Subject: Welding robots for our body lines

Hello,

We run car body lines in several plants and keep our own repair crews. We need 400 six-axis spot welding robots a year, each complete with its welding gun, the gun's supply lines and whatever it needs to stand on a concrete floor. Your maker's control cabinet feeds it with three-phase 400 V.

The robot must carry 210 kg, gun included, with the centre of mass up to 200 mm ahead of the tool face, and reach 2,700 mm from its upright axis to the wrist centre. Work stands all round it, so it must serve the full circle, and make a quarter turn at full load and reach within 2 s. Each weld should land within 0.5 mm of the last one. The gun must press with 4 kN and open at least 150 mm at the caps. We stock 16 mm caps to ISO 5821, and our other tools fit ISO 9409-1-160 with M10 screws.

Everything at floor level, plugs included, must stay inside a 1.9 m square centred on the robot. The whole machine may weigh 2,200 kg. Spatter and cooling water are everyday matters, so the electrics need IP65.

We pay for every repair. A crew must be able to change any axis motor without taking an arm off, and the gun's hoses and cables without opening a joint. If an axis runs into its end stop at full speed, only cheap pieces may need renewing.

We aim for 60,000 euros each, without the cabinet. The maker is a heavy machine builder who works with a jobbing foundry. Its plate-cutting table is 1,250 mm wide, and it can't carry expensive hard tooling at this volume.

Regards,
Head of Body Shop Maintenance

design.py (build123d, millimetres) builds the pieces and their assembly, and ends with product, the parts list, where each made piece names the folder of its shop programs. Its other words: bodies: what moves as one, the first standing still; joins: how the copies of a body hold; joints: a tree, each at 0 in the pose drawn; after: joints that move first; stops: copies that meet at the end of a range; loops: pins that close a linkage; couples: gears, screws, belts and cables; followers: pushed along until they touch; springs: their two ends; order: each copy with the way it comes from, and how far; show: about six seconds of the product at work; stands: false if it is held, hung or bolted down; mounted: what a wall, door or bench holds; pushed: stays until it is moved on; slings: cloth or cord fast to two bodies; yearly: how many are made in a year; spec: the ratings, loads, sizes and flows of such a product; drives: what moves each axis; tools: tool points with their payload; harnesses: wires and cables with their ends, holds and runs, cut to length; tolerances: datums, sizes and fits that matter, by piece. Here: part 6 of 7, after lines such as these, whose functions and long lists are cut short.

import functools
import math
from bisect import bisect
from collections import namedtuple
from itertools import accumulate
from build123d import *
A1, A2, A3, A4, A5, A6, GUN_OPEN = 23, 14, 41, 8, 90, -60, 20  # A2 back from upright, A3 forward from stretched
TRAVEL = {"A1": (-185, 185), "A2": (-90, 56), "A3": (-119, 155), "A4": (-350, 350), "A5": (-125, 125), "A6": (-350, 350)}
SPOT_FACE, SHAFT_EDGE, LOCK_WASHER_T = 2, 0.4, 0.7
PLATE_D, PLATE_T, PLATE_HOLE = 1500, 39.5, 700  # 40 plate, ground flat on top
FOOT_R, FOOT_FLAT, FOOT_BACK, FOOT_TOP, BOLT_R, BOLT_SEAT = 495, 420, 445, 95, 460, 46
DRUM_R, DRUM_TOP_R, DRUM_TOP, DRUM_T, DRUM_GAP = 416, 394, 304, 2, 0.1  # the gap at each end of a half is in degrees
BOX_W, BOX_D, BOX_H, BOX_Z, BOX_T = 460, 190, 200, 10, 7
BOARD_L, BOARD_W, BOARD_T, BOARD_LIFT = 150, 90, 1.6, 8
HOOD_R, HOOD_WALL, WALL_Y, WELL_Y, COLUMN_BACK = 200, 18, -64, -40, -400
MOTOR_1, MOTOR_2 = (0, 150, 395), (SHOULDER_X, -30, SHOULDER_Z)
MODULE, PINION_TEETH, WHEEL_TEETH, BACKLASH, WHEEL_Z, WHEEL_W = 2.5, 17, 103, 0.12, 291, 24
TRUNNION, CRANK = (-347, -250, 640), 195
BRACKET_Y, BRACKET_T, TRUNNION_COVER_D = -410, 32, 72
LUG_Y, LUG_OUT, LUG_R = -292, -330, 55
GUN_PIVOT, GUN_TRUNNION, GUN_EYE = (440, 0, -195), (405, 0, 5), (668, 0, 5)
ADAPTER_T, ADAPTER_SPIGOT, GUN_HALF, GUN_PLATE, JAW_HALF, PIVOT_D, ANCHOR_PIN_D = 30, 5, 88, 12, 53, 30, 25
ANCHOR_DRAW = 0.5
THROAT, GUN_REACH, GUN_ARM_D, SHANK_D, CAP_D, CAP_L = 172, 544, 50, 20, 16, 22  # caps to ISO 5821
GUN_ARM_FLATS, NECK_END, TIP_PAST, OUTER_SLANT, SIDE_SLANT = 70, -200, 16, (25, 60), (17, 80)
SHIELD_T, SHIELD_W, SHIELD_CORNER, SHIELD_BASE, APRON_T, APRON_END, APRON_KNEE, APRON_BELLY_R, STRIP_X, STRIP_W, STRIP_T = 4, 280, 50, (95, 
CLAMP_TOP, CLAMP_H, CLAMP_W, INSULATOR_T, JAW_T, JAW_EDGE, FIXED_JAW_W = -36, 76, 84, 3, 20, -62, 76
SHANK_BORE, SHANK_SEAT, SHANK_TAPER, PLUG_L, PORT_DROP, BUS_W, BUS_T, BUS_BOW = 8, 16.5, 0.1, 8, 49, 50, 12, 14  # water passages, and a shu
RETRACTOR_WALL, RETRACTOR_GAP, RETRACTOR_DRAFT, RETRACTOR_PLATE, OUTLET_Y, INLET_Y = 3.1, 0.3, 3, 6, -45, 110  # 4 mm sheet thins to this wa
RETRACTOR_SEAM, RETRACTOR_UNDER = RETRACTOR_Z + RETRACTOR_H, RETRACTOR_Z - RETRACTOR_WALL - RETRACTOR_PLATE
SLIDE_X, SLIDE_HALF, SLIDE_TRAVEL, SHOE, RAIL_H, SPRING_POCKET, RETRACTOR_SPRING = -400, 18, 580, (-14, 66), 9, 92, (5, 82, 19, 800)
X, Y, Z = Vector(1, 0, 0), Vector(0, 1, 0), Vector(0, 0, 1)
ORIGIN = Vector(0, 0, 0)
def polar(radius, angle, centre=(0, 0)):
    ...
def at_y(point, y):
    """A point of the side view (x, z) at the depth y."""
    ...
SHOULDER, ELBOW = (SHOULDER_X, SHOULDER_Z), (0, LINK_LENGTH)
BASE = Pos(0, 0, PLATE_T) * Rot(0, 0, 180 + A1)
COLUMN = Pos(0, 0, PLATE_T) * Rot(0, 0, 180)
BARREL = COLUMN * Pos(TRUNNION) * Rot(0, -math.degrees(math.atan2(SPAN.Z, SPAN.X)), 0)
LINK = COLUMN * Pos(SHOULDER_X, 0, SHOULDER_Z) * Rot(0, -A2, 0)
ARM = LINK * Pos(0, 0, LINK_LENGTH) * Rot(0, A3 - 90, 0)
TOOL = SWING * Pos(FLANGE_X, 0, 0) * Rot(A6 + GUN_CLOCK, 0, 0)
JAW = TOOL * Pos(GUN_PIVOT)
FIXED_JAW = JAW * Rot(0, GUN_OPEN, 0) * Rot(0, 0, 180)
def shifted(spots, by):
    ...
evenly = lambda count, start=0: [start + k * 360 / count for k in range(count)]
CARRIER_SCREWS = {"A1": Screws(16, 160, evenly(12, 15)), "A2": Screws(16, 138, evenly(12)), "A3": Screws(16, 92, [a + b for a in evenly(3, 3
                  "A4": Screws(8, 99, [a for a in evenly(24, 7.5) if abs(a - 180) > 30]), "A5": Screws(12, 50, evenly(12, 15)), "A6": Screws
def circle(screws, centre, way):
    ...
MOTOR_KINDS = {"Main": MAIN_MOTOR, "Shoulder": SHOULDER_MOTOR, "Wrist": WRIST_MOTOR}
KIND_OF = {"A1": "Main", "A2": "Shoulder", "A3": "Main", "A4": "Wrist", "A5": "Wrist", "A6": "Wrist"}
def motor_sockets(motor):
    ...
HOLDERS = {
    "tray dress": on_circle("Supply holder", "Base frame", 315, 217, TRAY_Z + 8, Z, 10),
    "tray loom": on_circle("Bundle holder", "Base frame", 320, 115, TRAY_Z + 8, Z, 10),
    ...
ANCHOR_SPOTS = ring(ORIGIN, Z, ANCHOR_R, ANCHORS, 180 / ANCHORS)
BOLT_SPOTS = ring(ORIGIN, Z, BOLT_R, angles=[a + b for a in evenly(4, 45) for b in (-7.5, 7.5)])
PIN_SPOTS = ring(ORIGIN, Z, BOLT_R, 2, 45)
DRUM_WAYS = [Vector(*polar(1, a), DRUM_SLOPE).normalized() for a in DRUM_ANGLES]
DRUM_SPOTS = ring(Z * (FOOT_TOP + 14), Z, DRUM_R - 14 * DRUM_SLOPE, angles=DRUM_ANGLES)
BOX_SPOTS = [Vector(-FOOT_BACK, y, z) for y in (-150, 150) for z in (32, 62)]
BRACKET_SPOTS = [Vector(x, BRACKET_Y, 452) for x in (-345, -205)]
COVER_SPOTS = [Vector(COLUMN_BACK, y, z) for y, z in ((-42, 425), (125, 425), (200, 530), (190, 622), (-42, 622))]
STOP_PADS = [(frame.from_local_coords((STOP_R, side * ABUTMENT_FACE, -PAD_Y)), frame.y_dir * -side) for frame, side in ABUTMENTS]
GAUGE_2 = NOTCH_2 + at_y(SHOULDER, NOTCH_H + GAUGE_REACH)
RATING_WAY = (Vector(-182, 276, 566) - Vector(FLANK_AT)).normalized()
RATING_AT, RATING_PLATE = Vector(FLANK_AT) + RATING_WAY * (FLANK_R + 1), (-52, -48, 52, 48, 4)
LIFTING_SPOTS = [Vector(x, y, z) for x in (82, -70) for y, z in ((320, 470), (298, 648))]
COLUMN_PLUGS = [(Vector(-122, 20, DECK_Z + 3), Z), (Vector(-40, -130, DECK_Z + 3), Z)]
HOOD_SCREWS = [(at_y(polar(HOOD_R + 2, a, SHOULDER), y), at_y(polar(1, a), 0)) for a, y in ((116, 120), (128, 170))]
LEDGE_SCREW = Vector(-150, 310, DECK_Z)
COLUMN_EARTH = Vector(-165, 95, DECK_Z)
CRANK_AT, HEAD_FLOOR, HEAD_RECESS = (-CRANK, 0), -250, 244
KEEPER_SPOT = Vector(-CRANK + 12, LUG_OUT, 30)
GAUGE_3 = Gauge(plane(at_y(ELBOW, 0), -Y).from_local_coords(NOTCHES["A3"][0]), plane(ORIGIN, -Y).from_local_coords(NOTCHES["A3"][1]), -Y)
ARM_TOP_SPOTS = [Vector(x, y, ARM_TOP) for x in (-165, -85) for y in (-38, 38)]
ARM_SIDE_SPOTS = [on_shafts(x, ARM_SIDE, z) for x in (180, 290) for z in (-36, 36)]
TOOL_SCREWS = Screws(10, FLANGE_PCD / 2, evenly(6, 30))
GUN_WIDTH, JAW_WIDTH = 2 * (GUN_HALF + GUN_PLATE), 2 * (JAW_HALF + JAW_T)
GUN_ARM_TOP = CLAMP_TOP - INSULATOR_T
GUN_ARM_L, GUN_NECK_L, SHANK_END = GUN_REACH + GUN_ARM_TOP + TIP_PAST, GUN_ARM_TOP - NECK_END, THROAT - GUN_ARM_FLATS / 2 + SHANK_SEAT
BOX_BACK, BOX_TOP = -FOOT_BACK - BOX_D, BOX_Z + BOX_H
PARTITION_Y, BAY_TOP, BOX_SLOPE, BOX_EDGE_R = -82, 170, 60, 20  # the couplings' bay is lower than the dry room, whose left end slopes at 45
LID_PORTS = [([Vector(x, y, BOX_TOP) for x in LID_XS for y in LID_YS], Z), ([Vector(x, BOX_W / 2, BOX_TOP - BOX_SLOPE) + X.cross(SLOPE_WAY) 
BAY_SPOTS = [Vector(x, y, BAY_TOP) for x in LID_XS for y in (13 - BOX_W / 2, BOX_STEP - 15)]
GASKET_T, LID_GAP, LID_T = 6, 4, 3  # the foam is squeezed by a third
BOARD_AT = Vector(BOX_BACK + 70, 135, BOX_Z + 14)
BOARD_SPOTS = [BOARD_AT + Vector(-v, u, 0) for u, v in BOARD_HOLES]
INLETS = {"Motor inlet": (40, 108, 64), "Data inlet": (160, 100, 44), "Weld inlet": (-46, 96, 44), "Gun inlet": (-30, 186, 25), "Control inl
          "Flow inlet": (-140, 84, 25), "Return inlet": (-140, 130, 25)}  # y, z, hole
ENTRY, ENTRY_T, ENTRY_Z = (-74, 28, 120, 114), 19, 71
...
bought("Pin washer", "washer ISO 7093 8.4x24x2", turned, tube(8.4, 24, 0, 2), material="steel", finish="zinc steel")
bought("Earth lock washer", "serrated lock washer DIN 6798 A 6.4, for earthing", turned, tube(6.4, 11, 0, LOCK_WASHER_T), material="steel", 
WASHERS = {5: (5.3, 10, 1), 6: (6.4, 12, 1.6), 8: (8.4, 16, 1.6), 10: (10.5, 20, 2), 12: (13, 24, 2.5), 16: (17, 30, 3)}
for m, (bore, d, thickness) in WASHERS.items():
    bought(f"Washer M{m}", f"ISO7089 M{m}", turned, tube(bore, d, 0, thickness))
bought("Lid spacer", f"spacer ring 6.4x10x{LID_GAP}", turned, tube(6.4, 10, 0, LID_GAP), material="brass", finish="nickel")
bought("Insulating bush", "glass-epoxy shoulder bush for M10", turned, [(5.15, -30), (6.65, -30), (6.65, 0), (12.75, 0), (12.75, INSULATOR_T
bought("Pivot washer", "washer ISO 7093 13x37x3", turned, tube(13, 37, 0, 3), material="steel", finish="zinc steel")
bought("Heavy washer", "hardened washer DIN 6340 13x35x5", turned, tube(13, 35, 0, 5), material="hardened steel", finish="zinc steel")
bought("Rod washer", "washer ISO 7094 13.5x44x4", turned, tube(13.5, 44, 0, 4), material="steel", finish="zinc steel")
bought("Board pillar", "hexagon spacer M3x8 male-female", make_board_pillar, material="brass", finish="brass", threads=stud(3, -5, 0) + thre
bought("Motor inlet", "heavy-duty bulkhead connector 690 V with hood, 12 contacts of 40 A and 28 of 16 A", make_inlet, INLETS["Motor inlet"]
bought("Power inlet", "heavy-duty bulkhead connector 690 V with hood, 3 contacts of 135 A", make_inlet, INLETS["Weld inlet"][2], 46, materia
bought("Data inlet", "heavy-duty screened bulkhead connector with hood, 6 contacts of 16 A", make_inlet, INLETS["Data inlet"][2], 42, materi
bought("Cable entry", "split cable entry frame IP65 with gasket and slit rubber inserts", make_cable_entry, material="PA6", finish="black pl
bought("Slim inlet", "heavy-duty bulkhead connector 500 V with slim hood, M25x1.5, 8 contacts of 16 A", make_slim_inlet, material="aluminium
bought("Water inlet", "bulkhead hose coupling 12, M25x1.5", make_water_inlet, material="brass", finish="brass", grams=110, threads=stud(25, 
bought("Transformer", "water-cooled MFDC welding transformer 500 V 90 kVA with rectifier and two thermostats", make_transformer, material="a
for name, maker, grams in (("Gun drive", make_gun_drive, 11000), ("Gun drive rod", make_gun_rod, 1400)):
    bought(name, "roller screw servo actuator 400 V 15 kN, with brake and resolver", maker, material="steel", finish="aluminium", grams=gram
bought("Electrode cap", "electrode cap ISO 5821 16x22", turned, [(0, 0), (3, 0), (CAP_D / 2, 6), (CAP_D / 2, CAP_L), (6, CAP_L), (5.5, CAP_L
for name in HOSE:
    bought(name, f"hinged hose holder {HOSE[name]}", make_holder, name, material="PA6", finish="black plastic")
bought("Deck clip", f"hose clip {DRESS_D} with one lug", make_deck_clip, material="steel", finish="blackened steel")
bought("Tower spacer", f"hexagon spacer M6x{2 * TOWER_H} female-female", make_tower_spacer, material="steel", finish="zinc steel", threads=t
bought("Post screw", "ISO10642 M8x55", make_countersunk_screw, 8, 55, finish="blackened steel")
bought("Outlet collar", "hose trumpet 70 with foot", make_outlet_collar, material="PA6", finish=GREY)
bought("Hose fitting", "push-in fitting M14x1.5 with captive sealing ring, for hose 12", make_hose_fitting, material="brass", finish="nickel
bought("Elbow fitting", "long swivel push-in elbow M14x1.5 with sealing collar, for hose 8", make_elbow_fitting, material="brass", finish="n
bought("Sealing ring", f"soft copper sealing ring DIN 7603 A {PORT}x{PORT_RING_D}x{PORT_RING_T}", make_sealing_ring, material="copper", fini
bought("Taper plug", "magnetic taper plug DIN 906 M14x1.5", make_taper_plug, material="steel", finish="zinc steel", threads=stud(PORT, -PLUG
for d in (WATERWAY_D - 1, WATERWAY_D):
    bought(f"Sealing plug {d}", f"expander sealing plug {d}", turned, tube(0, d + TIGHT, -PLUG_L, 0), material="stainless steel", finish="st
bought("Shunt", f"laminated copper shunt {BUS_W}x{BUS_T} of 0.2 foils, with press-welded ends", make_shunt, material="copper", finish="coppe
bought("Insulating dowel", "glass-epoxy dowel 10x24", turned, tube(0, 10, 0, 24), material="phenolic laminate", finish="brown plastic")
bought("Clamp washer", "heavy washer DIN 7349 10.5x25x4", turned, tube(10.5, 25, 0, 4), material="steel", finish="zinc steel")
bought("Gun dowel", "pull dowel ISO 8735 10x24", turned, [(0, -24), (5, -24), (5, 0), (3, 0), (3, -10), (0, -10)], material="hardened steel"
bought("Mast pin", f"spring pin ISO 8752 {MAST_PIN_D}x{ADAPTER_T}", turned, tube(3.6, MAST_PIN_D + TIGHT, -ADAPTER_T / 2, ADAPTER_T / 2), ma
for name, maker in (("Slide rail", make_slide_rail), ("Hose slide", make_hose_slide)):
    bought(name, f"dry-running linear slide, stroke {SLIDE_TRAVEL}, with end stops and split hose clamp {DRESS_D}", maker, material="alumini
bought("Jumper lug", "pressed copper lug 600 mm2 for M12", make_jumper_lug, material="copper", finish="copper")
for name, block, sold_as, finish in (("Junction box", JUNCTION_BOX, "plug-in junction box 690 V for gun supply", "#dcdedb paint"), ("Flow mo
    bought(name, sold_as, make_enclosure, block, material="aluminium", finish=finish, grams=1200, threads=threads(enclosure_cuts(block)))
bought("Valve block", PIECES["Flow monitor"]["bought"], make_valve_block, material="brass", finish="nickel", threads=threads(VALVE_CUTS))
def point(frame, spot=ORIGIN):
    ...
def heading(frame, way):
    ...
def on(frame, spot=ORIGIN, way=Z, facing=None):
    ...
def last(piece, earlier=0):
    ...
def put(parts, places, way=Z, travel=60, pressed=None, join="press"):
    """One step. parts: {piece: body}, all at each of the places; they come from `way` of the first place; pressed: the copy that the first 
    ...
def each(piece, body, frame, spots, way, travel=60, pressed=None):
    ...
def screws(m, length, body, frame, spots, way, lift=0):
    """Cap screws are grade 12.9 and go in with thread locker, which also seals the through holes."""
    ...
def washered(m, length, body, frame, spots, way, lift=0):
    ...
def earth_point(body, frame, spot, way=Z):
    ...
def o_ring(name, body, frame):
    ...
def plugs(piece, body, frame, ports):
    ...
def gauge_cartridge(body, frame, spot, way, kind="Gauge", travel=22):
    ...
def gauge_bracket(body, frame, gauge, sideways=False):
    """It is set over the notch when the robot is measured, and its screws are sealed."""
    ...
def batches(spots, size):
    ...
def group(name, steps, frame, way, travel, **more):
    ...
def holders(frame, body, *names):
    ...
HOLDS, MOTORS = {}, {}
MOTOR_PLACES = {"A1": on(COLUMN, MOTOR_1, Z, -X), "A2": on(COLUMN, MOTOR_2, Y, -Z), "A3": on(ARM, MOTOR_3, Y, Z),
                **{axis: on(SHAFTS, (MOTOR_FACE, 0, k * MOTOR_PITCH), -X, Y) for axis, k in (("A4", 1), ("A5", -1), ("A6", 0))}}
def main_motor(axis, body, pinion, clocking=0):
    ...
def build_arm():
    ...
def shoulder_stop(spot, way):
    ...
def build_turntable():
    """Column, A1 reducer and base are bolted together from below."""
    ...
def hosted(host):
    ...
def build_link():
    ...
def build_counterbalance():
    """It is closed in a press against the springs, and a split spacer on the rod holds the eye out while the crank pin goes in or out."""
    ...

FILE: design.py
def electrode(frame, body, shield):
    """The clamp and its screws are insulated from the jaw, so that the weld current has no way but through the caps."""
    clamp, arm, tip, seats = frame * Pos(0, 0, CLAMP_FLOOR), on(frame, (THROAT, 0, GUN_ARM_TOP), Z, -X), on(frame, Z * -GUN_REACH, X), flat(CLAMP_SPOTS, CLAMP_SINK)
    steps = [put({"Electrode arm": body}, arm), *[each("Sealing plug 9", body, arm, shifted(WATERWAYS, Z * z), way, 20, last("Electrode arm")) for z, way in ((0, Z), (-GUN_ARM_L, -Z))],
             each("Sealing plug 8", body, arm, [CROSS_SPOT - Y * 2], Y, 20, last("Electrode arm")), put({"Water tube": body}, tip, -Z, 40, last("Electrode arm")),
             put({"Electrode shank": body}, tip, -Z, 170, last("Electrode arm")), put({"Electrode cap": body}, tip, -Z, 20, last("Electrode shank"))]
    shoulder = frame * Pos(0, 0, NECK_END)
    steps += [put({shield: body}, shoulder, Z, GUN_NECK_L + 5), *washered(5, 12, body, shoulder, SHIELD_SPOTS, Z, SHIELD_T)]
    # The two screws beside the slit get their full torque after the pinch screws.
    steps = [each("Insulating dowel", body, clamp, flat(CLAMP_DOWELS, CLAMP_H + INSULATOR_T + 10.5), -Z, 30, "Jaw block-1" if body == "jaw" else "Fixed jaw-1"),
             put({"Insulator": body}, clamp * Pos(0, 0, CLAMP_H), -Z), put({"Arm clamp": body}, clamp, -Z), each("Insulating bush", body, clamp, seats, -Z),
             each("Clamp washer", body, clamp, shifted(seats, Z * -INSULATOR_T), -Z, 30), screws(10, 80, body, clamp, seats, -Z, INSULATOR_T + 4),
             *group(f"{body} electrode", steps, frame, -Z, 120), screws(10, 45, body, clamp, PINCH_SPOTS, Y, -PINCH_SINK)]
    JOINS.append([last("Electrode arm"), last("Arm clamp"), "clamp"])
    return steps


def build_apron():
    steps = [put({"Apron": "flange"}, JAW * Pos(0, 0, NECK_END - APRON_T), -Z, 30)]
    for body, frame in (("flange", FIXED_JAW), ("jaw", JAW)):
        under = frame * Pos(0, 0, NECK_END - APRON_T - STRIP_T)
        steps += [put({"Apron strip": body}, under, -Z, 20), screws(5, 16, body, under, STRIP_SPOTS, -Z), *[each(piece, body, frame, shifted(STRIP_SPOTS, Z * (NECK_END + SHIELD_T + lift)), Z, 10) for piece, lift in (("Washer M5", 0), ("Strip nut", WASHERS[5][2]))]]
    return steps


def build_secondary():
    """The shunt to the fixed arm, the lugs of the jumper to the moving arm, and the arms' water elbows."""
    terminal, port = TERMINAL + Z * CLAMP_FLOOR, Vector(THROAT, 0, CLAMP_FLOOR + TERMINAL.Z)
    steps = [put({"Shunt": "flange"}, on(TOOL, SECONDARY["minus"] + Y * (BUS_T / 2), BUS_RUN.normalized(), Y.cross(BUS_RUN)), Y, 70)]
    for frame, spot, way, lug in ((TOOL, SECONDARY["minus"], Y, None), (FIXED_JAW, terminal, -Y, None), (TOOL, SECONDARY["plus"], -Y, X), (JAW, terminal, -Y, -X)):
        body = "jaw" if frame is JAW else "flange"
        steps += [put({"Jumper lug": body}, on(frame, spot, way, lug), Z, 60)] if lug else []
        steps += washered(12, 30, body, frame, [spot], way, LUG_T if lug else BUS_T)
    steps += [each("Sealing ring", body, frame, [port + way * (GUN_ARM_D / 2 - SPOT_FACE)], way, 40) for body, frame in (("flange", FIXED_JAW), ("jaw", JAW)) for way in (-Y, Y)]
    return steps + [put({"Elbow fitting": body}, on(frame, port + way * (GUN_ARM_D / 2), way, out), Z, 50)
                    for body, frame, way, out in (("flange", FIXED_JAW, -Y, Z), ("flange", FIXED_JAW, Y, -X), ("jaw", JAW, -Y, -X), ("jaw", JAW, Y, -X))]


def gun_pin(piece, body, spot, half, washer="Pin washer", m=8, thick=2, draw=0):
    steps = [each(piece, body, TOOL, [at_y(spot, half - draw)], Y, 220)]
    if body == "flange":
        JOINS.extend([last(piece), seat, "press"] for seat in ("Fixed jaw-1", "Gun cheek-1", "Gun cheek-2"))
    for way in (Y, -Y):
        steps += [each(washer, body, TOOL, [at_y(spot, way.Y * half)], way, 10), screws(m, 25 if draw else 8 + m, body, TOOL, [at_y(spot, way.Y * half)], way, thick)]
    return steps

def build_gun():
    """The gun is built and tested on a bench; its cheeks slide over the adapter, and are dowelled and screwed to it from outside."""
    side = lambda frame, y: on(frame, Y * y, -Y)
    jaw = [put({"Jaw block": "jaw"}, JAW * Pos(0, 0, CLAMP_TOP))]
    for way, y in ((Y, JAW_HALF + JAW_T), (-Y, -JAW_HALF)):
        jaw += [each("Jaw dowel", "jaw", JAW, [at_y(s, way.Y * (JAW_HALF - JAW_T)) for s in BLOCK_DOWELS], way, 30, "Jaw block-1"), put({"Jaw plate": "jaw"}, side(JAW, y), -Z * way.Y), screws(8, 35, "jaw", JAW, [at_y(s, way.Y * JAW_WIDTH / 2) for s in BLOCK_SPOTS], way),
                put({"Bush 30x34x20": "jaw"}, side(JAW, y), -Z * way.Y, 30, last("Jaw plate"))]
    cheek_screws = lambda way, spots=TRANSFORMER_SPOTS: screws(8, 25, "flange", TOOL, [at_y(s, way.Y * GUN_WIDTH / 2) for s in spots], way)
    face = on(TOOL, ORIGIN, X)
    cheek = lambda name, y: group(name, [put({"Gun cheek": "flange"}, side(TOOL, y)), each("Bush 16x18x12", "flange", TOOL, [at_y(GUN_TRUNNION, y)], -Y, 20, last("Gun cheek"))], TOOL, Y * math.copysign(1, y), 60)
    gun = [*cheek("right cheek", -GUN_HALF), put({"Fixed jaw": "flange"}, side(FIXED_JAW, FIXED_JAW_W / 2), Z, 200), put({"Transformer": "flange"}, TOOL, Y, 200), cheek_screws(-Y),
           put({"Gun drive": "gun drive", "Gun drive rod": "gun rod"}, TOOL * Pos(GUN_TRUNNION), Y, 200),
           *cheek("left cheek", GUN_WIDTH / 2), cheek_screws(Y), put({"Anchor spacer": "flange"}, [on(TOOL, at_y(ANCHOR_AT, y), -Y) for y in (GUN_HALF, -FIXED_JAW_W / 2)], -Y, 80),
           *gun_pin("Anchor pin", "flange", ANCHOR_AT, GUN_WIDTH / 2, "Heavy washer", 12, 5, ANCHOR_DRAW), *group("jaw", jaw, TOOL, X, 300),
           put({"Pivot spacer": "flange"}, [side(JAW, y - 0.05) for y in (GUN_HALF, JAW_HALF, -FIXED_JAW_W / 2, -JAW_WIDTH / 2)], -Y, 80),
           *gun_pin("Pivot pin", "flange", GUN_PIVOT, GUN_WIDTH / 2, "Pivot washer", 12, 3), *gun_pin("Clevis pin", "jaw", GUN_EYE, JAW_WIDTH / 2),
           *electrode(FIXED_JAW, "flange", "Fixed shield"), *electrode(JAW, "jaw", "Moving shield"), *build_secondary()]
    foot = TOOL * Pos(MAST_AT)
    mast = [put({"Mast foot": "flange"}, foot), put({"Hose mast": "flange"}, foot, Z, 70, "Mast foot-1"),
            put({"Mast head": "flange"}, on(TOOL, HOLDERS["gun"].spot - Z * 26, Z, HOLDERS["gun"].along), Z, 40, "Hose mast-1"), *[each("Mast pin", "flange", foot, [spot], way, 40, "Hose mast-1") for spot, way in MAST_PINS]]
    return [*group("adapter", [put({"Gun adapter": "flange"}, face), put({"Flange pin": "flange"}, on(face, Vector(ADAPTER_PIN), -Z, Vector(ADAPTER_PIN)), Z, 30, "Gun adapter-1")], face, Z, 60),
            screws(10, 30, "flange", face, circle(TOOL_SCREWS, Z * (ADAPTER_T - 11), Z), Z), *group("gun", gun, TOOL, X, 80),
            *[step for way in (Y, -Y) for step in (each("Gun dowel", "flange", TOOL, [at_y(s, way.Y * GUN_WIDTH / 2) for s in ADAPTER_DOWELS], way, 30, "Gun adapter-1"), cheek_screws(way, ADAPTER_SPOTS))],
            *group("hose mast", mast, TOOL, Z, 40), screws(8, 75, "flange", foot, MAST_FOOT_SCREWS, Z, MAST_FOOT_H), *holders(TOOL, "flange", "gun"), *build_apron()]


def build_dress_pack():
    water = [put({"Manifold": "arm"}, ARM), *[o_ring(f"valve {k}", "arm", ARM) for k in range(len(VALVE_PORTS))],
             put({"Valve block": "arm", "Flow monitor": "arm"}, ARM, -X), screws(6, 70, "arm", ARM, VALVE_SCREWS, X, MANIFOLD[2] - MANIFOLD[0])]
    media = [put({"Media plate": "arm"}, ARM), put({"Junction box": "arm"}, ARM, Y), *group("water unit", water, ARM, Y, 60),
             screws(6, 16, "arm", ARM, [s for block in (JUNCTION_BOX, MANIFOLD, VALVE_BOX) for s in fixings(block)], -Y, MEDIA_T)]
    media += [each("Hose fitting", "arm", ARM, MANIFOLD_IN, Z, 20), each("Hose fitting", "arm", ARM, VALVE_OUT, -X, 20), *earth_point("arm", ARM, PLATE_EARTH, Y), *earth_point("arm", ARM, JUNCTION_EARTH, X)]
    return [put({"Arm saddle": "arm"}, ARM, Z, 150), put({"Arm strap": "arm"}, ARM, -Z, 150), screws(8, 30, "arm", ARM, STRAP_SPOTS, -Z), *holders(ARM, "arm", *hosted("Arm saddle"), *hosted("Arm housing")),
            *group("media plate", media, ARM, Y, 100), screws(8, 20, "arm", ARM, ARM_SIDE_SPOTS, Y, MEDIA_T),
            each("Retractor post", "arm", ARM, ARM_TOP_SPOTS, Z), put({"Retractor plate": "arm"}, ARM), each("Post screw", "arm", ARM, POST_SPOTS, Z),
            *group("tray", [put({"Retractor tray": "arm"}, SEAM), each("Tower spacer", "arm", SEAM, TOWERS, Z, 100), *washered(6, 12, "arm", SEAM, tower_spots(-Z), -Z)], ARM, Z, 60),
            put({"Slide rail": "arm", "Hose slide": "hose slide"}, ARM), screws(5, 12, "arm", ARM, RAIL_SPOTS, Z, RAIL_H - 5), put({"Retractor spring": "arm"}, on(ARM, SLIDE_AT + X * SLIDE_HALF, X), Z, 40),
            put({"Outlet collar": "arm"}, ARM, X, 110), screws(8, 30, "arm", ARM, COLLAR_SPOTS, Z) | {"travel": 135}, *holders(ARM, "arm", *hosted("Retractor tray"))]


def build_box():
    steps = [put({"Connector box": "base"}, BASE, -X), screws(8, 20, "base", BASE, BOX_SPOTS, -X, BOX_T) | {"path": [heading(BASE, move) for move in (X * -60, Z * 220)]},
             put({"Cable entry": "base"}, BASE, -X, 30), screws(5, 25, "base", BASE, ENTRY_SPOTS, -X, ENTRY_T), each("Board pillar", "base", BASE, BOARD_SPOTS, Z, 10),
             {**put({"Resolver board": "base"}, on(BASE, BOARD_AT + Z * BOARD_LIFT, Z, Y)), "path": [heading(BASE, move) for move in (Z * 60, Y * -40, Z * 160)]},
             *earth_point("base", BASE, BOX_EARTH), screws(3, 6, "base", BASE, BOARD_SPOTS, Z, BOARD_LIFT + BOARD_T)]
    for name, (y, z, hole) in INLETS.items():
        piece = name if name in PIECES else "Power inlet" if hole > 30 else "Water inlet" if y < PARTITION_Y else "Slim inlet"
        steps.append(each(piece, "base", BASE, [Vector(BOX_BACK, y, z)], -X, 30))
        INLET_COPIES[name] = last(piece)
    return [*steps, screws(4, 35, "base", BASE, INLET_SCREWS, -X, INLET_T)]


INLET_COPIES = {}
FLOOR, SEAM = BASE * Pos(0, 0, -PLATE_T), ARM * Pos(0, 0, RETRACTOR_SEAM)
WHEEL_LAG = (90 % (360 / WHEEL_TEETH)) * WHEEL_TEETH / PINION_TEETH  # the pinion's clocking that puts its teeth in the wheel's gaps
ORDER = [
    put({"Floor plate": "base"}, FLOOR), *[put({"Floor segment": "base"}, FLOOR * Rot(0, 0, turn), Y, 60, "Floor plate-1", "weld") for turn in evenly(2)],
    each("Anchor", "base", FLOOR, ANCHOR_SPOTS, Z), each("Anchor washer", "base", BASE, ANCHOR_SPOTS, Z), each("Anchor nut", "base", BASE, shifted(ANCHOR_SPOTS, Z * 4), Z),
    *[put({pin: "base"}, on(BASE, spot - Z * sunk_by, Z, spot), Z, 60, "Floor plate-1") for pin, spot, sunk_by in zip(("Base pin", "Flat-sided pin"), PIN_SPOTS, (30, 0))],
    *group("turntable", build_turntable(), BASE, Z, 100),
    *[each(piece, "base", BASE, shifted(pair, Z * (BOLT_SEAT + lift)), Z, 90) for piece, lift in (("Base washer", 0), ("Base bolt", 4)) for pair in batches(BOLT_SPOTS, 2)],
    put({"Shaft seal": "column"}, MOTOR_PLACES["A1"] * Pos(0, 0, -15), Z, 40, "Column-1"), *main_motor("A1", "column", "Pinion", 90 + 180 / PINION_TEETH + WHEEL_LAG),
    *plugs("Oil plug", "column", COLUMN, COLUMN_PLUGS), *[screws(10, 20, "column", COLUMN, [spot], way) for spot, way in HOOD_SCREWS], screws(8, 16, "column", COLUMN, [LEDGE_SCREW], Z),
    {**gauge_cartridge("column", COLUMN, GAUGE_2, Y), "path": [heading(COLUMN, move) for move in (Y * 50, X * -760)]},
    put({"Rating plate": "column"}, on(COLUMN, RATING_AT, RATING_WAY, Z.cross(RATING_WAY)), Z, 20, "Column-1", "glue"),
    screws(16, 20, "column", COLUMN, LIFTING_SPOTS[::2], Y), *earth_point("column", COLUMN, COLUMN_EARTH), *[step for spot, way in STOP_PADS for step in shoulder_stop(spot, way)],
    o_ring("A2", "column", COLUMN), *group("link arm", build_link(), COLUMN, -Y, 120), screws(16, 55, "column", COLUMN, circle(CARRIER_SCREWS["A2"], MOTOR_2, -Y), Y),
    put({"Shaft seal": "column"}, MOTOR_PLACES["A2"] * Pos(0, 0, -15), Z, 40, "Column-1"), *main_motor("A2", "column", "Pinion"),
    *group("arm", build_arm(), ARM, Y, 120), screws(16, 55, "link", LINK, circle(CARRIER_SCREWS["A3"], at_y(ELBOW, HEAD_FLOOR + 5), -Y), -Y), *gauge_bracket("link", LINK, GAUGE_3, sideways=True),
    put({"Bush 35x39x30": "column"}, on(COLUMN, at_y(TRUNNION, -61.8), -Y), Z, 40, "Column-1"),
    *group("counterbalance", build_counterbalance(), COLUMN, -Y, 45, turn={"at": point(BARREL), "axis": heading(COLUMN, Y), "angle": 13}),
    each("Shear sleeve", "column", COLUMN, BRACKET_SPOTS, -Y, 20, "Column-1"),
    *group("trunnion bracket", [put({"Trunnion bracket": "column"}, COLUMN), put({"Bush 35x39x30": "column"}, on(COLUMN, at_y(TRUNNION, BRACKET_Y + 1.8), -Y), -Z, 40, "Trunnion bracket-1")], COLUMN, -Y, 60),
    *washered(16, 65, "column", COLUMN, BRACKET_SPOTS, -Y, BRACKET_T - 1),
    put({"Trunnion cover": "column"}, on(COLUMN, at_y(TRUNNION, BRACKET_Y - BRACKET_T + SPOT_FACE), -Y), Z, 20, "Trunnion bracket-1", "glue"),
    put({"Crank pin": "link"}, on(LINK, at_y(CRANK_AT, LUG_OUT), -Y), Z, 170), screws(8, 20, "link", LINK, [KEEPER_SPOT], -Y, 8),
    *build_dress_pack(), *build_gun(),
    put({"Retractor cover": "arm"}, SEAM, Z, 120), *washered(6, 12, "arm", SEAM, tower_spots(Z), Z),
    put({"Column cover": "column"}, on(COLUMN, X * (COLUMN_BACK - 3), X), -Z, 20), screws(6, 12, "column", COLUMN, COVER_SPOTS, -X, 3),
    *[put({"Drum": "base"}, BASE * Rot(0, 0, turn), Y, 450) for turn in evenly(2)], *[screws(6, 10, "base", BASE, [spot], way, DRUM_T) for spot, way in zip(DRUM_SPOTS, DRUM_WAYS)],
    put({"Channel cover": "base"}, BASE * Pos(0, 0, LEDGE_Z), Z, 120), {**screws(5, 10, "base", BASE, LEDGE_SPOTS, Z, 2), "travel": 120},
    put({"Lid gasket": "base"}, on(BASE, Z * BOX_TOP, Z, Y), Z, 30), *[each("Lid spacer", "base", BASE, spots, way, 20) for spots, way in LID_PORTS],
    put({"Box lid": "base"}, on(BASE, Z * (BOX_TOP + LID_GAP), Z, Y), Z, 30), *[screws(6, 16, "base", BASE, spots, way, LID_GAP + LID_T) for spots, way in LID_PORTS],
    put({"Bay lid": "base"}, BASE * Pos(0, 0, BAY_TOP), Z, 60), screws(6, 12, "base", BASE, BAY_SPOTS, Z, LID_T)]

# ================================================================ wiring
# The controller and the weld timer stand in cabinets of their own, with the breakers of every line; their stop circuit cuts the drives and drops the brakes. At the connector box arrive:
#   Motor inlet: six servo amplifiers, 3 x 400 V; at rated torque 17 A each for A1 to A3 (4 mm2, 40 A contacts) and 6 A for A4 to A6, and 24 V for each brake; robot loom
#   Data inlet: 24 V for the resolver board, fused there at 0.5 A, and RS-422; the board feeds and reads all seven resolvers and winding sensors
#   Weld inlet: 500 V, 1 kHz, 55 A thermal for the transformer; Gun inlet: 3 x 400 V, 6 A and brake; Flow and Return inlets: cooling water; dress pack
#   Control inlet: 24 V, 1 A for the water monitor and its valve; the flow signal and the transformer's thermostats go back to the weld timer, which blocks the weld and shuts the water; dress pack
DATA_NETS = ("+24V", "GND", "TX+", "TX-", "RX+", "RX-")
RESOLVER_PLUGS = {axis: f"J{k + 2}" for k, axis in enumerate([*TRAVEL, "gun"])}
DRESS_HOSE, LOOM_HOSE = "dark blue conduit 50", "conduit 42"
PAIR_COLOURS = ("white", "brown", "green", "yellow", "grey", "pink", "blue", "red", "black")
CONTROL_NETS = ("COIL_HOT", "DIODE_HOT", "CONTROL_24V", "CONTROL_0V", "WATER_ON", "FLOW_OK")


def resolver_nets(axis):
    """Four twisted pairs, and the screen's drain wire."""
    name = axis.upper()
    return f"EXC_{name}", "GND", f"SINP_{name}", f"SINN_{name}", f"COSP_{name}", f"COSN_{name}", f"TEMP_{name}", "GND", "GND"


def signal_cable(nets, start, end):
    return {"kind": f"{len(nets)}x0.25 screened robot cable", "from": start, "to": end, "cores": [[net, str(k + 1), str(k + 1), PAIR_COLOURS[k], 0.1] for k, net in enumerate(nets)]}


def motor_cable(axis, start, end, first_pin=0):
    size, amps = (4, 17) if axis in ("A1", "A2", "A3") else (1.5, 6)
    cores = (("U", "black", amps), ("V", "brown", amps), ("PE", "green-yellow", 0), ("BRAKE+", "red", 1), ("BRAKE-", "blue", 1), ("W", "grey", amps))
    return {"kind": f"6x{size} screened robot cable", "from": start, "to": end,
            "cores": [[net if net == "PE" else f"{net}_{axis.upper()}", str(first_pin + k + 1), str(k + 1), colour, load] for k, (net, colour, load) in enumerate(cores)]}


def end(copy, by, frame, spot, out, leaves=None, **more):
    return {"on": copy, "by": by, "at": point(frame, spot), "out": heading(frame, out), **({"exit": heading(frame, leaves)} if leaves else {}), **more}


def inlet_end(name, by, **rating):
    y, z, _ = INLETS[name]
    spot = Vector(BOX_BACK + BOX_T + 12, y, z)
    return end(INLET_COPIES[name], by, BASE, spot, X) if by == "fitting" else end("Connector box-1", by, BASE, spot, X, drawn=INLET_COPIES[name], fitted_in_place=True, **rating)


def entry(gland):
    return {"by": "Cable entry-1", "at": point(BASE, (-FOOT_BACK - BOX_T - ENTRY_T / 2, ENTRY_GLANDS[gland][0], ENTRY_Z)), "along": heading(BASE, X)}


def board_end(ref):
    return {"board": "Resolver board-1", "ref": ref, "keyed": "numbered sleeve"}


def breakout(frame, spot, along):
    return {"at": point(frame, spot), "along": heading(frame, Vector(along).normalized())}


def led(frame, *spots):
    return [point(frame, s) for s in spots]


def round_base(frame, radius, z, start, stop):
    count = math.ceil(abs(stop - start) / 20)
    return led(frame, *[(*polar(radius, start + (stop - start) * k / count), z) for k in range(1, count)])


def drum_loop(low, high, wrap):
    """The rolling U from the tray up to the column, which wraps so many degrees in its two legs together."""
    start, stop = (math.degrees(math.atan2(HOLDERS[name].spot.Y, HOLDERS[name].spot.X)) % 360 for name in (low, high))
    bend, way, radius, floor, top = (start + stop - A1 + wrap) / 2, math.copysign(1, wrap), 315, 84, 326
    turn = [(*polar(radius, bend + way * math.degrees(u / radius)), (floor + top) / 2 + v) for u, v in (polar((top - floor) / 2, a) for a in (-90, -45, 0, 45, 90))]
    length = round(math.radians(abs(wrap)) * radius + math.pi * (top - floor) / 2, -1)
    return [low, length, *round_base(BASE, radius, floor, start, bend), *led(BASE, *turn), *round_base(BASE, 300, top, bend, stop - A1), high]


def hose(cover, *via):
    return {"via": list(via), "cover": cover}


def held(*names):
    return {name: HOLDS[name] for name in names}


MOTOR_ENDS = {f"{axis} {kind}": end(MOTORS[axis][0], by, MOTOR_PLACES[axis], spot, X, -Z, keyed="numbered sleeve", **({"amps": 28, "mm2": 4} if kind == "power" else {})) for axis in TRAVEL
              for (kind, by), spot in zip((("power", "M23 6"), ("signal", "M23 12")), motor_sockets(MOTOR_KINDS[KIND_OF[axis]]))}


def to_motor(start, axis, lengths, *way):
    return [[start, length, *way, f"{axis} {kind}"] for kind, length in zip(("power", "signal"), lengths)]


ROBOT_LOOM = {
    "name": "Robot loom", "after": "Outlet collar-1",
    "ends": {"supply": inlet_end("Motor inlet", "heavy-duty 40", amps=40, mm2=6), **{f"{axis} board": board_end(RESOLVER_PLUGS[axis]) for axis in TRAVEL}, **MOTOR_ENDS,
             "base earth": end("Screw M6x8-1", "ring M6", BASE, BOX_EARTH + Z * LOCK_WASHER_T, X, row=[0, 0, 1]), "column earth": end("Screw M6x8-2", "ring M6", COLUMN, COLUMN_EARTH + Z * LOCK_WASHER_T, -X, row=[0, 0, 1])},
    "holds": {**held("tray loom", "under loom", "well", "deck loom", "link loom", "arm loom", "arm top", "arm tail"),
              "entry": entry("loom"), "riser": breakout(COLUMN, (-212, 190, 385), (-0.4, -0.7, 0.6))},
    "runs": [["supply", 165, "entry"], ["base earth", 140, "entry"], ["riser", 120, "column earth"], *[[f"{axis} board", length, "entry"] for axis, length in zip(TRAVEL, (110, 130, 185, 230, 190, 195))],
             hose("braid", "entry", 425, *led(BASE, (-320, 112, 72), (-240, 215, 74)), *drum_loop("tray loom", "under loom", -208), 190, "riser", 200, "well"),
             hose(LOOM_HOSE, "well", 415, *led(COLUMN, (-130, -170, 432)), "deck loom",
                  1680, *led(COLUMN, (250, -250, 450), (380, -250, 600)), *led(LINK, (50, -245, 300), (66, -255, 650), (66, -320, 880)), "link loom",
                  720, *led(LINK, (70, -375, 1330), (110, -370, 1520)), *led(ARM, (370, -270, 95)), "arm loom"),
             *to_motor("riser", "A1", (300, 290)), *to_motor("riser", "A2", (800, 840), *led(COLUMN, (-200, 70, 500), (-60, 5, 520), (200, 5, 520))),
             hose("braid", "arm loom", 505, *led(ARM, (410, -20, 120), (340, 62, 140), (240, 45, 155)), "arm top", 390, *led(ARM, (0, 70, 185), (-80, 125, 130)), "arm tail"),
             *to_motor("arm top", "A3", (395, 390), *led(ARM, (30, 80, 165))),
             *to_motor("arm tail", "A4", (200, 190)), *to_motor("arm tail", "A5", (340, 385)), *to_motor("arm tail", "A6", (215, 245))],
    "wires": [["PE", f"supply.{pin}", f"{body} earth.1", "2.5 mm2 green-yellow flex"] for pin, body in ((37, "base"), (38, "column"))],
    "cables": [*[motor_cable(axis, "supply", f"{axis} power", 6 * k) for k, axis in enumerate(TRAVEL)], *[signal_cable(resolver_nets(axis), f"{axis} board", f"{axis} signal") for axis in TRAVEL]]}
DATA_LEAD = {"name": "Data lead", "after": "Outlet collar-1", "ends": {"inlet": inlet_end("Data inlet", "heavy-duty 6"), "board": board_end("J1")},
             "runs": [["inlet", 250, *led(BASE, *[(BOX_BACK + x, y, z) for x, y, z in ((70, 152, 106), (96, 164, 140), (62, 182, 158), (36, 186, 118))]), "board"]], "cables": [signal_cable(DATA_NETS, "inlet", "board")]}

TOOL_LINES = {"weld": "M40 3", "drive": "M23 6", "resolver": "M23 12", "control": "M12 8"}
WATER, ARM_WATER, ELECTRIC = ("flow", "return"), ("arms flow", "arms return"), tuple(TOOL_LINES)


def tool_lines(start, stop, control, hoses):
    """The weld primary is three single-core cables, each with its own spatter-proof sheath over the insulation."""
    return {"cables": [*[{"kind": "1x25 PUR-sheathed robot cable 1000 V", "d": 11.5, "from": f"{start} weld", "to": f"{stop} weld", "cores": [[net, str(k + 1), str(k + 1), colour, amps]]}
                         for k, (net, colour, amps) in enumerate((("WELD_U", "black", 55), ("WELD_V", "brown", 55), ("PE", "green-yellow", 0)))],
                       motor_cable("gun", f"{start} drive", f"{stop} drive"), signal_cable(resolver_nets("gun"), f"{start} resolver", f"{stop} resolver"), signal_cable(control, f"{start} control", f"{stop} control"),
                       *[{"kind": ("green" if "flow" in line else "red") + " PU hose", "d": 12, "from": f"{start} {line}", "to": f"{stop} {line}"} for line in hoses]]}


def line_end(line, copy, frame, spot, out, leaves=None, **more):
    return end(copy, TOOL_LINES.get(line, "fitting"), frame, spot, out, leaves, **more, **({"mm2": 35, "amps": 135} if line == "weld" else {}))


def media_ends(side, leaves, block, hoses, first):
    """On the media plate, where the dress pack parts."""
    ends = {f"arm {line}": line_end(line, "Junction box-1", ARM, spot, way, Z if way == leaves == X else leaves) for line, (spot, way) in zip(TOOL_LINES, JUNCTION_SOCKETS[side])}
    return ends | {f"arm {line}": line_end(line, block, PLACES["Hose fitting"][first + k - 1], Z * 22, Z, drawn=f"Hose fitting-{first + k}") for k, line in enumerate(hoses)}


LOWER_DRESS = {
    "name": "Dress pack A1 to A3", "after": "Outlet collar-1",
    "ends": {"box weld": inlet_end("Weld inlet", "heavy-duty 3"), "box drive": inlet_end("Gun inlet", "heavy-duty 6"), "box resolver": board_end(RESOLVER_PLUGS["gun"]),
             "box control": inlet_end("Control inlet", "heavy-duty 6"), "box flow": inlet_end("Flow inlet", "fitting"), "box return": inlet_end("Return inlet", "fitting"), **media_ends("in", X, "Manifold-1", WATER, 1)},
    "holds": {**held("tray dress", "under dress", "deck 1", "deck 2", "deck 3", "link low", "link high", "arm dress"),
              "entry": entry("dress"), "channel": breakout(BASE, (-338, -100, 71), (0.7, -0.7, 0)),
              "riser": breakout(COLUMN, (-325, 95, 432), (-0.1, 1, 0.1)), "fan": breakout(ARM, (378, 20, 175), (-0.1, 1, -0.1))},
    "runs": [*[[f"box {line}", length, "entry"] for line, length in zip(ELECTRIC, (165, 210, 290, 270))], hose("braid", "entry", 150, "channel"),
             *[[f"box {line}", length, *led(BASE, (-FOOT_BACK - 4, -98, z)), "channel"] for line, length, z in zip(WATER, (300, 305), (62, 84))], hose("braid", "channel", 125, *drum_loop("tray dress", "under dress", 205)),
             hose("braid", "under dress", 275, *led(COLUMN, (-300, -30, 360)), "riser"),
             hose(DRESS_HOSE, "riser", 564, *led(COLUMN, (-326, 190, 432), (-262, 325, 400), (-140, 388, 366)), "deck 1",
                  568, *round_base(COLUMN, 406, 364, 92, 12), "deck 2", 227, *round_base(COLUMN, 406, 364, 12, -20), "deck 3",
                  880, *led(COLUMN, (370, -330, 375), (450, -440, 520), (420, -420, 740)), "link low", 868, *led(LINK, (-10, -392, 630)), "link high",
                  940, *led(LINK, (-60, -385, 1290)), *led(ARM, (250, -400, 270)), "arm dress"),
             hose("ties", "arm dress", 212, "fan"), *[["fan", length, f"arm {line}"] for line, length in zip(ELECTRIC, (210, 300, 245, 275))],
             *[["fan", length, *led(ARM, (spot.X + 6, spot.Y - 10, 90)), f"arm {line}"] for line, spot, length in zip(WATER, MANIFOLD_IN, (445, 445))]],
    **tool_lines("box", "arm", CONTROL_NETS, WATER)}
GUN_SOCKETS = {"weld": ("Transformer-1", PRIMARY_SPOT), **{line: ("Transformer-1", spot) for line, spot in zip(WATER + ARM_WATER, JACKET_SPOTS)},
               "control": ("Transformer-1", THERMOSTAT_SPOT), **{line: ("Gun drive-1", spot + Vector(GUN_TRUNNION)) for line, spot in zip(ELECTRIC[1:], GUN_DRIVE_SOCKETS)}}
UPPER_DRESS = {
    "name": "Dress pack A3 to A6", "after": last("Dress holder"),
    "ends": {**media_ends("out", Z, "Valve block-1", WATER + ARM_WATER, 3), **{f"gun {line}": line_end(line, copy, TOOL, spot, Z) for line, (copy, spot) in GUN_SOCKETS.items()}},
    "holds": {**held("inlet", "gun"), "slide": {"by": "Hose slide-1", "at": point(ARM, SLIDE_AT), "along": heading(ARM, X)},
              "bundle": breakout(ARM, (108, 280, -50), (-0.15, 0.1, 1)), "fan": breakout(TOOL, (270, 70, 330), (0.5, -0.4, -0.8))},
    "runs": [*[[f"arm {line}", length, "inlet"] for line, length in zip(ELECTRIC, (375, 330, 345, 370))],
             *[[f"arm {line}", length, *led(ARM, (165, spot.Y + 20, spot.Z + 22)), "bundle"] for line, spot, length in zip(WATER + ARM_WATER, VALVE_OUT, (275, 300, 265, 295))],
             hose("ties", "bundle", 515, *led(ARM, (90, 275, 80), (20, 180, 225)), "inlet"),
             hose("braid", "inlet", 600, *led(ARM, (-300, 145, 285), (-440, 150, 292), (-510, 50, 292)), "slide"),
             hose(DRESS_HOSE, "slide", 2570, *led(ARM, *[(x, OUTLET_Y, RETRACTOR_SEAM) for x in (-200, 0, 200, 380)], (520, -75, 265), (660, -180, 130), (820, -280, -60), (1020, -330, -210), (1250, -300, -270), (1420, -170, -280)), "gun"),
             hose("sleeve", "gun", 310, "fan"), *[["fan", length, f"gun {line}"] for line, length in zip(("weld", "control", *WATER, *ARM_WATER), (205, 245, 280, 275, 290, 275))],
             *[["gun", 585, *led(TOOL, (110, 125, 375), (290, 80, 365), (400, 20, 320)), f"gun {line}"] for line in ELECTRIC[1:3]]],
    **tool_lines("arm", "gun", CONTROL_NETS[:3], WATER + ARM_WATER)}


# The secondary: plus pad, jumper, moving clamp, arm, shank and cap, the sheets, and back through the fixed arm and the shunt; 10 to 17 kA in pulses.
JUMPER = {"name": "Weld jumper", "after": last("Elbow fitting"),
          "ends": {name: end(copy, "ring M12", PLACES["Jumper lug"][k], (LUG_L, 0, LUG_D / 2 + 1), X, drawn=f"Jumper lug-{k + 1}", mm2=600) for k, (name, copy) in enumerate((("pad", "Transformer-1"), ("arm", "Arm clamp-2")))},
          "runs": [["pad", 376, *led(TOOL, (250, -63, -182), (410, -63, -268)), "arm"]], "wires": [["WELD+", "pad.1", "arm.1", "600 mm2 black flex"]]}
ELBOW_ENDS = [end(f"Electrode arm-{k // 2 + 1}", "fitting", place, (ELBOW_OUT, 0, ELBOW_L), X, drawn=f"Elbow fitting-{k + 1}") for k, place in enumerate(PLACES["Elbow fitting"])]
JACKET_ENDS = [end("Transformer-1", "fitting", TOOL, spot, -Z) for spot in ARM_WATER_SPOTS]


def gun_hose(name, start, stop, length, *way):
    return {"name": name, "after": last("Elbow fitting"), "ends": {"in": start, "out": stop}, "runs": [["in", length, *led(TOOL, *way), "out"]],
            "cables": [{"kind": "black PU hose", "d": 8, "from": "in", "to": "out"}]}


# One pair of hoses cools the transformer. The other passes through its header block, and cools the fixed and the moving arm in turn.
GUN_HOSES = [gun_hose("Fixed arm hose", JACKET_ENDS[0], ELBOW_ENDS[0], 137), gun_hose("Cross hose", *ELBOW_ENDS[1:3], 340, (430, -96, -268)),
             gun_hose("Moving arm hose", ELBOW_ENDS[3], JACKET_ENDS[1], 420, (430, 92, -275), (320, 80, -205))]
PLATE_BOND = {"name": "Media plate earth", "after": "Outlet collar-1",
              "ends": {name: end(f"Screw M6x8-{k + 3}", "ring M6", ARM, spot + way * LOCK_WASHER_T, -Z, row=heading(ARM, way)) for k, (name, spot, way) in enumerate((("plate", PLATE_EARTH, Y), ("box", JUNCTION_EARTH, X)))},
              "runs": [["plate", 100, "box"]], "wires": [["PE", "plate.1", "box.1", "6 mm2 green-yellow flex"]]}
MONITOR_LEAD = {"name": "Water monitor lead", "after": "Outlet collar-1",
                "ends": {name: end(copy, "M12 4", ARM, *MONITOR_SOCKETS[copy], leaves) for name, copy, leaves in (("box", "Junction box-1", -Z), ("monitor", "Flow monitor-1", Z))},
                "runs": [["box", 145, "monitor"]], "cables": [signal_cable(CONTROL_NETS[2:], "box", "monitor")]}
HARNESSES = [ROBOT_LOOM, DATA_LEAD, LOWER_DRESS, UPPER_DRESS, PLATE_BOND, MONITOR_LEAD, JUMPER, *GUN_HOSES]


def copies(piece):
    shape = MAKERS[piece]()
    return [place * shape for place in PLACES[piece]]


if __name__ == "__main__":
    assembly = Compound(children=[
        *copies("Floor plate"),  # Floor plate
        *copies("Floor segment"),  # Floor segment
        *copies("Anchor"),  # Anchor
        *copies("Anchor washer"),  # Anchor washer
        *copies("Anchor nut"),  # Anchor nut
        *copies("Base pin"),  # Base pin
        *copies("Flat-sided pin"),  # Flat-sided pin
        *copies("A1 reducer case"),  # A1 reducer case
        *copies("A1 reducer carrier"),  # A1 reducer carrier
        *copies("A1 reducer input"),  # A1 reducer input
        *copies("Centre gear"),  # Centre gear
        *copies("Screw M8x30"),  # Screw M8x30
        *copies("Base frame"),  # Base frame
        *copies("Tube seal"),  # Tube seal
        *copies("O-ring 150"),  # O-ring 150
        *copies("Supply holder"),  # Supply holder
        *copies("Screw M6x20"),  # Screw M6x20
        *copies("Bundle holder"),  # Bundle holder
        *copies("Connector box"),  # Connector box
        *copies("Screw M8x20"),  # Screw M8x20
        *copies("Cable entry"),  # Cable entry
        *copies("Screw M5x25"),  # Screw M5x25
        *copies("Board pillar"),  # Board pillar
        *copies("Resolver board"),  # Resolver board
        *copies("Earth lock washer"),  # Earth lock washer
        *copies("Screw M6x8"),  # Screw M6x8
        *copies("Screw M3x6"),  # Screw M3x6
        *copies("Motor inlet"),  # Motor inlet
        *copies("Data inlet"),  # Data inlet
        *copies("Power inlet"),  # Power inlet
        *copies("Slim inlet"),  # Slim inlet
        *copies("Water inlet"),  # Water inlet
        *copies("Screw M4x35"),  # Screw M4x35
        *copies("Column"),  # Column
        *copies("Centre tube"),  # Centre tube
        *copies("Deck clip"),  # Deck clip
        *copies("Clip bolt"),  # Clip bolt
        *copies("Loom holder"),  # Loom holder
        *copies("O-ring 410"),  # O-ring 410
        *copies("Zero notch"),  # Zero notch
        *copies("Screw M12x50"),  # Screw M12x50
        *copies("Stop cam"),  # Stop cam
        *copies("Cam dowel"),  # Cam dowel
        *copies("Cam diamond dowel"),  # Cam diamond dowel
        *copies("Screw M12x60"),  # Screw M12x60
        *copies("Stop block"),  # Stop block
        *copies("Block dowel"),  # Block dowel
        *copies("Screw M16x45"),  # Screw M16x45
        *copies("Stop dog"),  # Stop dog
        *copies("Crush tube"),  # Crush tube
        *copies("Stop ring"),  # Stop ring
        *copies("Stop rod"),  # Stop rod
        *copies("Rod washer"),  # Rod washer
        *copies("Screw M12x20"),  # Screw M12x20
        *copies("Drain valve"),  # Drain valve
        *copies("Gauge bracket"),  # Gauge bracket
        *copies("Screw M5x20"),  # Screw M5x20
        *copies("Gauge cartridge"),  # Gauge cartridge
        *copies("Gauge pin"),  # Gauge pin
        *copies("Screw M16x55"),  # Screw M16x55
        *copies("Base washer"),  # Base washer
        *copies("Base bolt"),  # Base bolt
        *copies("Shaft seal"),  # Shaft seal
        *copies("Main motor"),  # Main motor
        *copies("Main rotor"),  # Main rotor
        *copies("Pinion"),  # Pinion
        *copies("Screw M12x35"),  # Screw M12x35
        *copies("Oil plug"),  # Oil plug
        *copies("Screw M10x20"),  # Screw M10x20
        *copies("Screw M8x16"),  # Screw M8x16
        *copies("Rating plate"),  # Rating plate
        *copies("Screw M16x20"),  # Screw M16x20
        *copies("Crush can"),  # Crush can
        *copies("Stop pad"),  # Stop pad
        *copies("O-ring 80"),  # O-ring 80
        *copies("Link arm"),  # Link arm
        *copies("A2 reducer case"),  # A2 reducer case
        *copies("A2 reducer carrier"),  # A2 reducer carrier
        *copies("A2 reducer input"),  # A2 reducer input
        *copies("Screw M12x40"),  # Screw M12x40
        *copies("Dress holder"),  # Dress holder
        *copies("Shoulder motor"),  # Shoulder motor
        *copies("Shoulder rotor"),  # Shoulder rotor
        *copies("Arm housing"),  # Arm housing
        *copies("Outer tube"),  # Outer tube
        *copies("Outer tube nose"),  # Outer tube nose
        *copies("Outer tube steady"),  # Outer tube steady
        *copies("Outer tube tail"),  # Outer tube tail
        *copies("Circlip 35"),  # Circlip 35
        *copies("Bearing 6007 inner"),  # Bearing 6007 inner
        *copies("Bearing 6007 outer"),  # Bearing 6007 outer
        *copies("Shim 35"),  # Shim 35
        *copies("Key"),  # Key
        *copies("Large bore pulley"),  # Large bore pulley
        *copies("Set screw"),  # Set screw
        *copies("Fork"),  # Fork
        *copies("Wrist dowel"),  # Wrist dowel
        *copies("Diamond dowel"),  # Diamond dowel
        *copies("Inner shaft"),  # Inner shaft
        *copies("Inner shaft nose"),  # Inner shaft nose
        *copies("Inner shaft steady"),  # Inner shaft steady
        *copies("Inner shaft tail"),  # Inner shaft tail
        *copies("Circlip 15"),  # Circlip 15
        *copies("Shim 15"),  # Shim 15
        *copies("Inner bevel gear"),  # Inner bevel gear

        *copies("Bearing 6002 inner"),  # Bearing 6002 inner
        *copies("Bearing 6002 outer"),  # Bearing 6002 outer
        *copies("Needle cage 12"),  # Needle cage 12
        *copies("Middle tube"),  # Middle tube
        *copies("Middle tube nose"),  # Middle tube nose
        *copies("Middle tube steady"),  # Middle tube steady
        *copies("Middle tube tail"),  # Middle tube tail
        *copies("Circlip 25"),  # Circlip 25
        *copies("Bearing 6305 inner"),  # Bearing 6305 inner
        *copies("Bearing 6305 outer"),  # Bearing 6305 outer
        *copies("Shim 25"),  # Shim 25
        *copies("Short key"),  # Short key
        *copies("Bevel gear"),  # Bevel gear
        *copies("Needle bearing"),  # Needle bearing
        *copies("Inner seal"),  # Inner seal
        *copies("A4 reducer case"),  # A4 reducer case
        *copies("A4 reducer carrier"),  # A4 reducer carrier
        *copies("A4 reducer input"),  # A4 reducer input
        *copies("O-ring 175"),  # O-ring 175
        *copies("O-ring 70"),  # O-ring 70
        *copies("Neck seal"),  # Neck seal
        *copies("Wrist root"),  # Wrist root
        *copies("Washer M10"),  # Washer M10
        *copies("Screw M10x35"),  # Screw M10x35
        *copies("Needle cage 22"),  # Needle cage 22
        *copies("Cartridge"),  # Cartridge
        *copies("Spindle seal"),  # Spindle seal
        *copies("Bearing NA4905 inner"),  # Bearing NA4905 inner
        *copies("Bearing NA4905 outer"),  # Bearing NA4905 outer
        *copies("Long spindle"),  # Long spindle
        *copies("Bearing 6005 inner"),  # Bearing 6005 inner
        *copies("Bearing 6005 outer"),  # Bearing 6005 outer
        *copies("Spindle plug"),  # Spindle plug
        *copies("Screw M5x12"),  # Screw M5x12
        *copies("Pulley spacer"),  # Pulley spacer
        *copies("Lay spindle"),  # Lay spindle
        *copies("Wrist pad"),  # Wrist pad
        *copies("Screw M5x10"),  # Screw M5x10
        *copies("Swing housing"),  # Swing housing
        *copies("Cheek seal"),  # Cheek seal
        *copies("Bearing 61912 inner"),  # Bearing 61912 inner
        *copies("Bearing 61912 outer"),  # Bearing 61912 outer
        *copies("Output spindle"),  # Output spindle
        *copies("A6 reducer case"),  # A6 reducer case
        *copies("A6 reducer carrier"),  # A6 reducer carrier
        *copies("A6 reducer input"),  # A6 reducer input
        *copies("Screw M8x25"),  # Screw M8x25
        *copies("Tool flange"),  # Tool flange
        *copies("Screw M10x30"),  # Screw M10x30
        *copies("Taper plug"),  # Taper plug
        *copies("Short spindle"),  # Short spindle
        *copies("Cross shaft"),  # Cross shaft
        *copies("A5 reducer case"),  # A5 reducer case
        *copies("A5 reducer carrier"),  # A5 reducer carrier
        *copies("A5 reducer input"),  # A5 reducer input
        *copies("O-ring 179"),  # O-ring 179
        *copies("Screw M6x55"),  # Screw M6x55
        *copies("Screw M12x90"),  # Screw M12x90
        *copies("Cheek cap"),  # Cheek cap
        *copies("Pulley"),  # Pulley
        *copies("Pulley flange"),  # Pulley flange
        *copies("Short belt"),  # Short belt
        *copies("Roller hub"),  # Roller hub
        *copies("Roller wheel"),  # Roller wheel
        *copies("Screw M6x40"),  # Screw M6x40
        *copies("Small bore pulley"),  # Small bore pulley
        *copies("Long belt"),  # Long belt
        *copies("Roller post"),  # Roller post
        *copies("Screw M6x70"),  # Screw M6x70
        *copies("Wrist cover"),  # Wrist cover
        *copies("Screw M5x16"),  # Screw M5x16
        *copies("Gauge plate"),  # Gauge plate
        *copies("Long gauge cartridge"),  # Long gauge cartridge
        *copies("Long gauge pin"),  # Long gauge pin
        *copies("Screw M8x70"),  # Screw M8x70
        *copies("Spline hub"),  # Spline hub
        *copies("Bearing 3811 inner"),  # Bearing 3811 inner
        *copies("Bearing 3811 outer"),  # Bearing 3811 outer
        *copies("Motor plate"),  # Motor plate
        *copies("Wrist motor"),  # Wrist motor
        *copies("Wrist rotor"),  # Wrist rotor
        *copies("Long motor stub"),  # Long motor stub
        *copies("Motor belt"),  # Motor belt
        *copies("Washer M8"),  # Washer M8
        *copies("Short motor stub"),  # Short motor stub
        *copies("Belt hatch"),  # Belt hatch
        *copies("Bearing 6010 inner"),  # Bearing 6010 inner
        *copies("Bearing 6010 outer"),  # Bearing 6010 outer
        *copies("O-ring 270"),  # O-ring 270
        *copies("A3 reducer case"),  # A3 reducer case
        *copies("A3 reducer carrier"),  # A3 reducer carrier
        *copies("A3 reducer input"),  # A3 reducer input
        *copies("Screw M12x45"),  # Screw M12x45
        *copies("Long pinion"),  # Long pinion
        *copies("Buffer"),  # Buffer
        *copies("Core plug"),  # Core plug
        *copies("Hole plug"),  # Hole plug
        *copies("Bush 35x39x30"),  # Bush 35x39x30
        *copies("Piston rod"),  # Piston rod
        *copies("Piston"),  # Piston
        *copies("Screw M20x50"),  # Screw M20x50
        *copies("Stop sleeve"),  # Stop sleeve
        *copies("Guide ring"),  # Guide ring
        *copies("Trunnion yoke"),  # Trunnion yoke
        *copies("Barrel"),  # Barrel
        *copies("Short barrel"),  # Short barrel
        *copies("Back cap"),  # Back cap
        *copies("Outer spring"),  # Outer spring
        *copies("Middle spring"),  # Middle spring
        *copies("Inner spring"),  # Inner spring
        *copies("Core spring"),  # Core spring
        *copies("Centre spring"),  # Centre spring
        *copies("Front cap"),  # Front cap
        *copies("Bush 40x44x12"),  # Bush 40x44x12
        *copies("Tie rod"),  # Tie rod
        *copies("Tie nut"),  # Tie nut
        *copies("Bellows"),  # Bellows
        *copies("Rod stud"),  # Rod stud
        *copies("Rod eye"),  # Rod eye
        *copies("Bearing NNF5008 inner"),  # Bearing NNF5008 inner
        *copies("Bearing NNF5008 outer"),  # Bearing NNF5008 outer
        *copies("Shear sleeve"),  # Shear sleeve
        *copies("Trunnion bracket"),  # Trunnion bracket
        *copies("Washer M16"),  # Washer M16
        *copies("Screw M16x65"),  # Screw M16x65
        *copies("Trunnion cover"),  # Trunnion cover
        *copies("Crank pin"),  # Crank pin
        *copies("Manifold"),  # Manifold
        *copies("O-ring 9"),  # O-ring 9
        *copies("Valve block"),  # Valve block
        *copies("Flow monitor"),  # Flow monitor
        *copies("Media plate"),  # Media plate
        *copies("Junction box"),  # Junction box
        *copies("Screw M6x16"),  # Screw M6x16
        *copies("Hose fitting"),  # Hose fitting
        *copies("Arm saddle"),  # Arm saddle
        *copies("Arm strap"),  # Arm strap
        *copies("Cable holder"),  # Cable holder
        *copies("Retractor post"),  # Retractor post
        *copies("Retractor plate"),  # Retractor plate
        *copies("Post screw"),  # Post screw
        *copies("Retractor tray"),  # Retractor tray
        *copies("Tower spacer"),  # Tower spacer
        *copies("Washer M6"),  # Washer M6
        *copies("Screw M6x12"),  # Screw M6x12
        *copies("Slide rail"),  # Slide rail
        *copies("Hose slide"),  # Hose slide
        *copies("Retractor spring"),  # Retractor spring
        *copies("Outlet collar"),  # Outlet collar
        *copies("Jaw block"),  # Jaw block
        *copies("Jaw dowel"),  # Jaw dowel
        *copies("Jaw plate"),  # Jaw plate
        *copies("Screw M8x35"),  # Screw M8x35
        *copies("Bush 30x34x20"),  # Bush 30x34x20
        *copies("Gun cheek"),  # Gun cheek
        *copies("Bush 16x18x12"),  # Bush 16x18x12
        *copies("Fixed jaw"),  # Fixed jaw
        *copies("Transformer"),  # Transformer
        *copies("Gun drive"),  # Gun drive
        *copies("Gun drive rod"),  # Gun drive rod
        *copies("Anchor spacer"),  # Anchor spacer
        *copies("Anchor pin"),  # Anchor pin
        *copies("Heavy washer"),  # Heavy washer
        *copies("Screw M12x25"),  # Screw M12x25
        *copies("Pivot spacer"),  # Pivot spacer
        *copies("Pivot pin"),  # Pivot pin
        *copies("Pivot washer"),  # Pivot washer
        *copies("Clevis pin"),  # Clevis pin
        *copies("Pin washer"),  # Pin washer
        *copies("Electrode arm"),  # Electrode arm
        *copies("Sealing plug 9"),  # Sealing plug 9
        *copies("Sealing plug 8"),  # Sealing plug 8
        *copies("Water tube"),  # Water tube
        *copies("Electrode shank"),  # Electrode shank
        *copies("Electrode cap"),  # Electrode cap
        *copies("Fixed shield"),  # Fixed shield
        *copies("Washer M5"),  # Washer M5
        *copies("Insulating dowel"),  # Insulating dowel
        *copies("Insulator"),  # Insulator
        *copies("Arm clamp"),  # Arm clamp
        *copies("Insulating bush"),  # Insulating bush
        *copies("Clamp washer"),  # Clamp washer
        *copies("Screw M10x80"),  # Screw M10x80
        *copies("Screw M10x45"),  # Screw M10x45
        *copies("Moving shield"),  # Moving shield
        *copies("Shunt"),  # Shunt
        *copies("Washer M12"),  # Washer M12
        *copies("Screw M12x30"),  # Screw M12x30
        *copies("Jumper lug"),  # Jumper lug
        *copies("Sealing ring"),  # Sealing ring
        *copies("Elbow fitting"),  # Elbow fitting
        *copies("Mast foot"),  # Mast foot
        *copies("Hose mast"),  # Hose mast
        *copies("Mast head"),  # Mast head
        *copies("Mast pin"),  # Mast pin
        *copies("Gun adapter"),  # Gun adapter
        *copies("Flange pin"),  # Flange pin
        *copies("Gun dowel"),  # Gun dowel
        *copies("Screw M8x75"),  # Screw M8x75
        *copies("Apron"),  # Apron
        *copies("Apron strip"),  # Apron strip
        *copies("Strip nut"),  # Strip nut
        *copies("Retractor cover"),  # Retractor cover
        *copies("Column cover"),  # Column cover
        *copies("Drum"),  # Drum
        *copies("Screw M6x10"),  # Screw M6x10
        *copies("Channel cover"),  # Channel cover
        *copies("Lid gasket"),  # Lid gasket
        *copies("Lid spacer"),  # Lid spacer
        *copies("Box lid"),  # Box lid
        *copies("Bay lid"),  # Bay lid
    ])


def hinge(name, parent, child, frame, way, spot=ORIGIN, **more):
    return {"name": name, "type": "hinge", "on": parent, "moves": child, "at": point(frame, spot), "axis": heading(frame, way), **more}
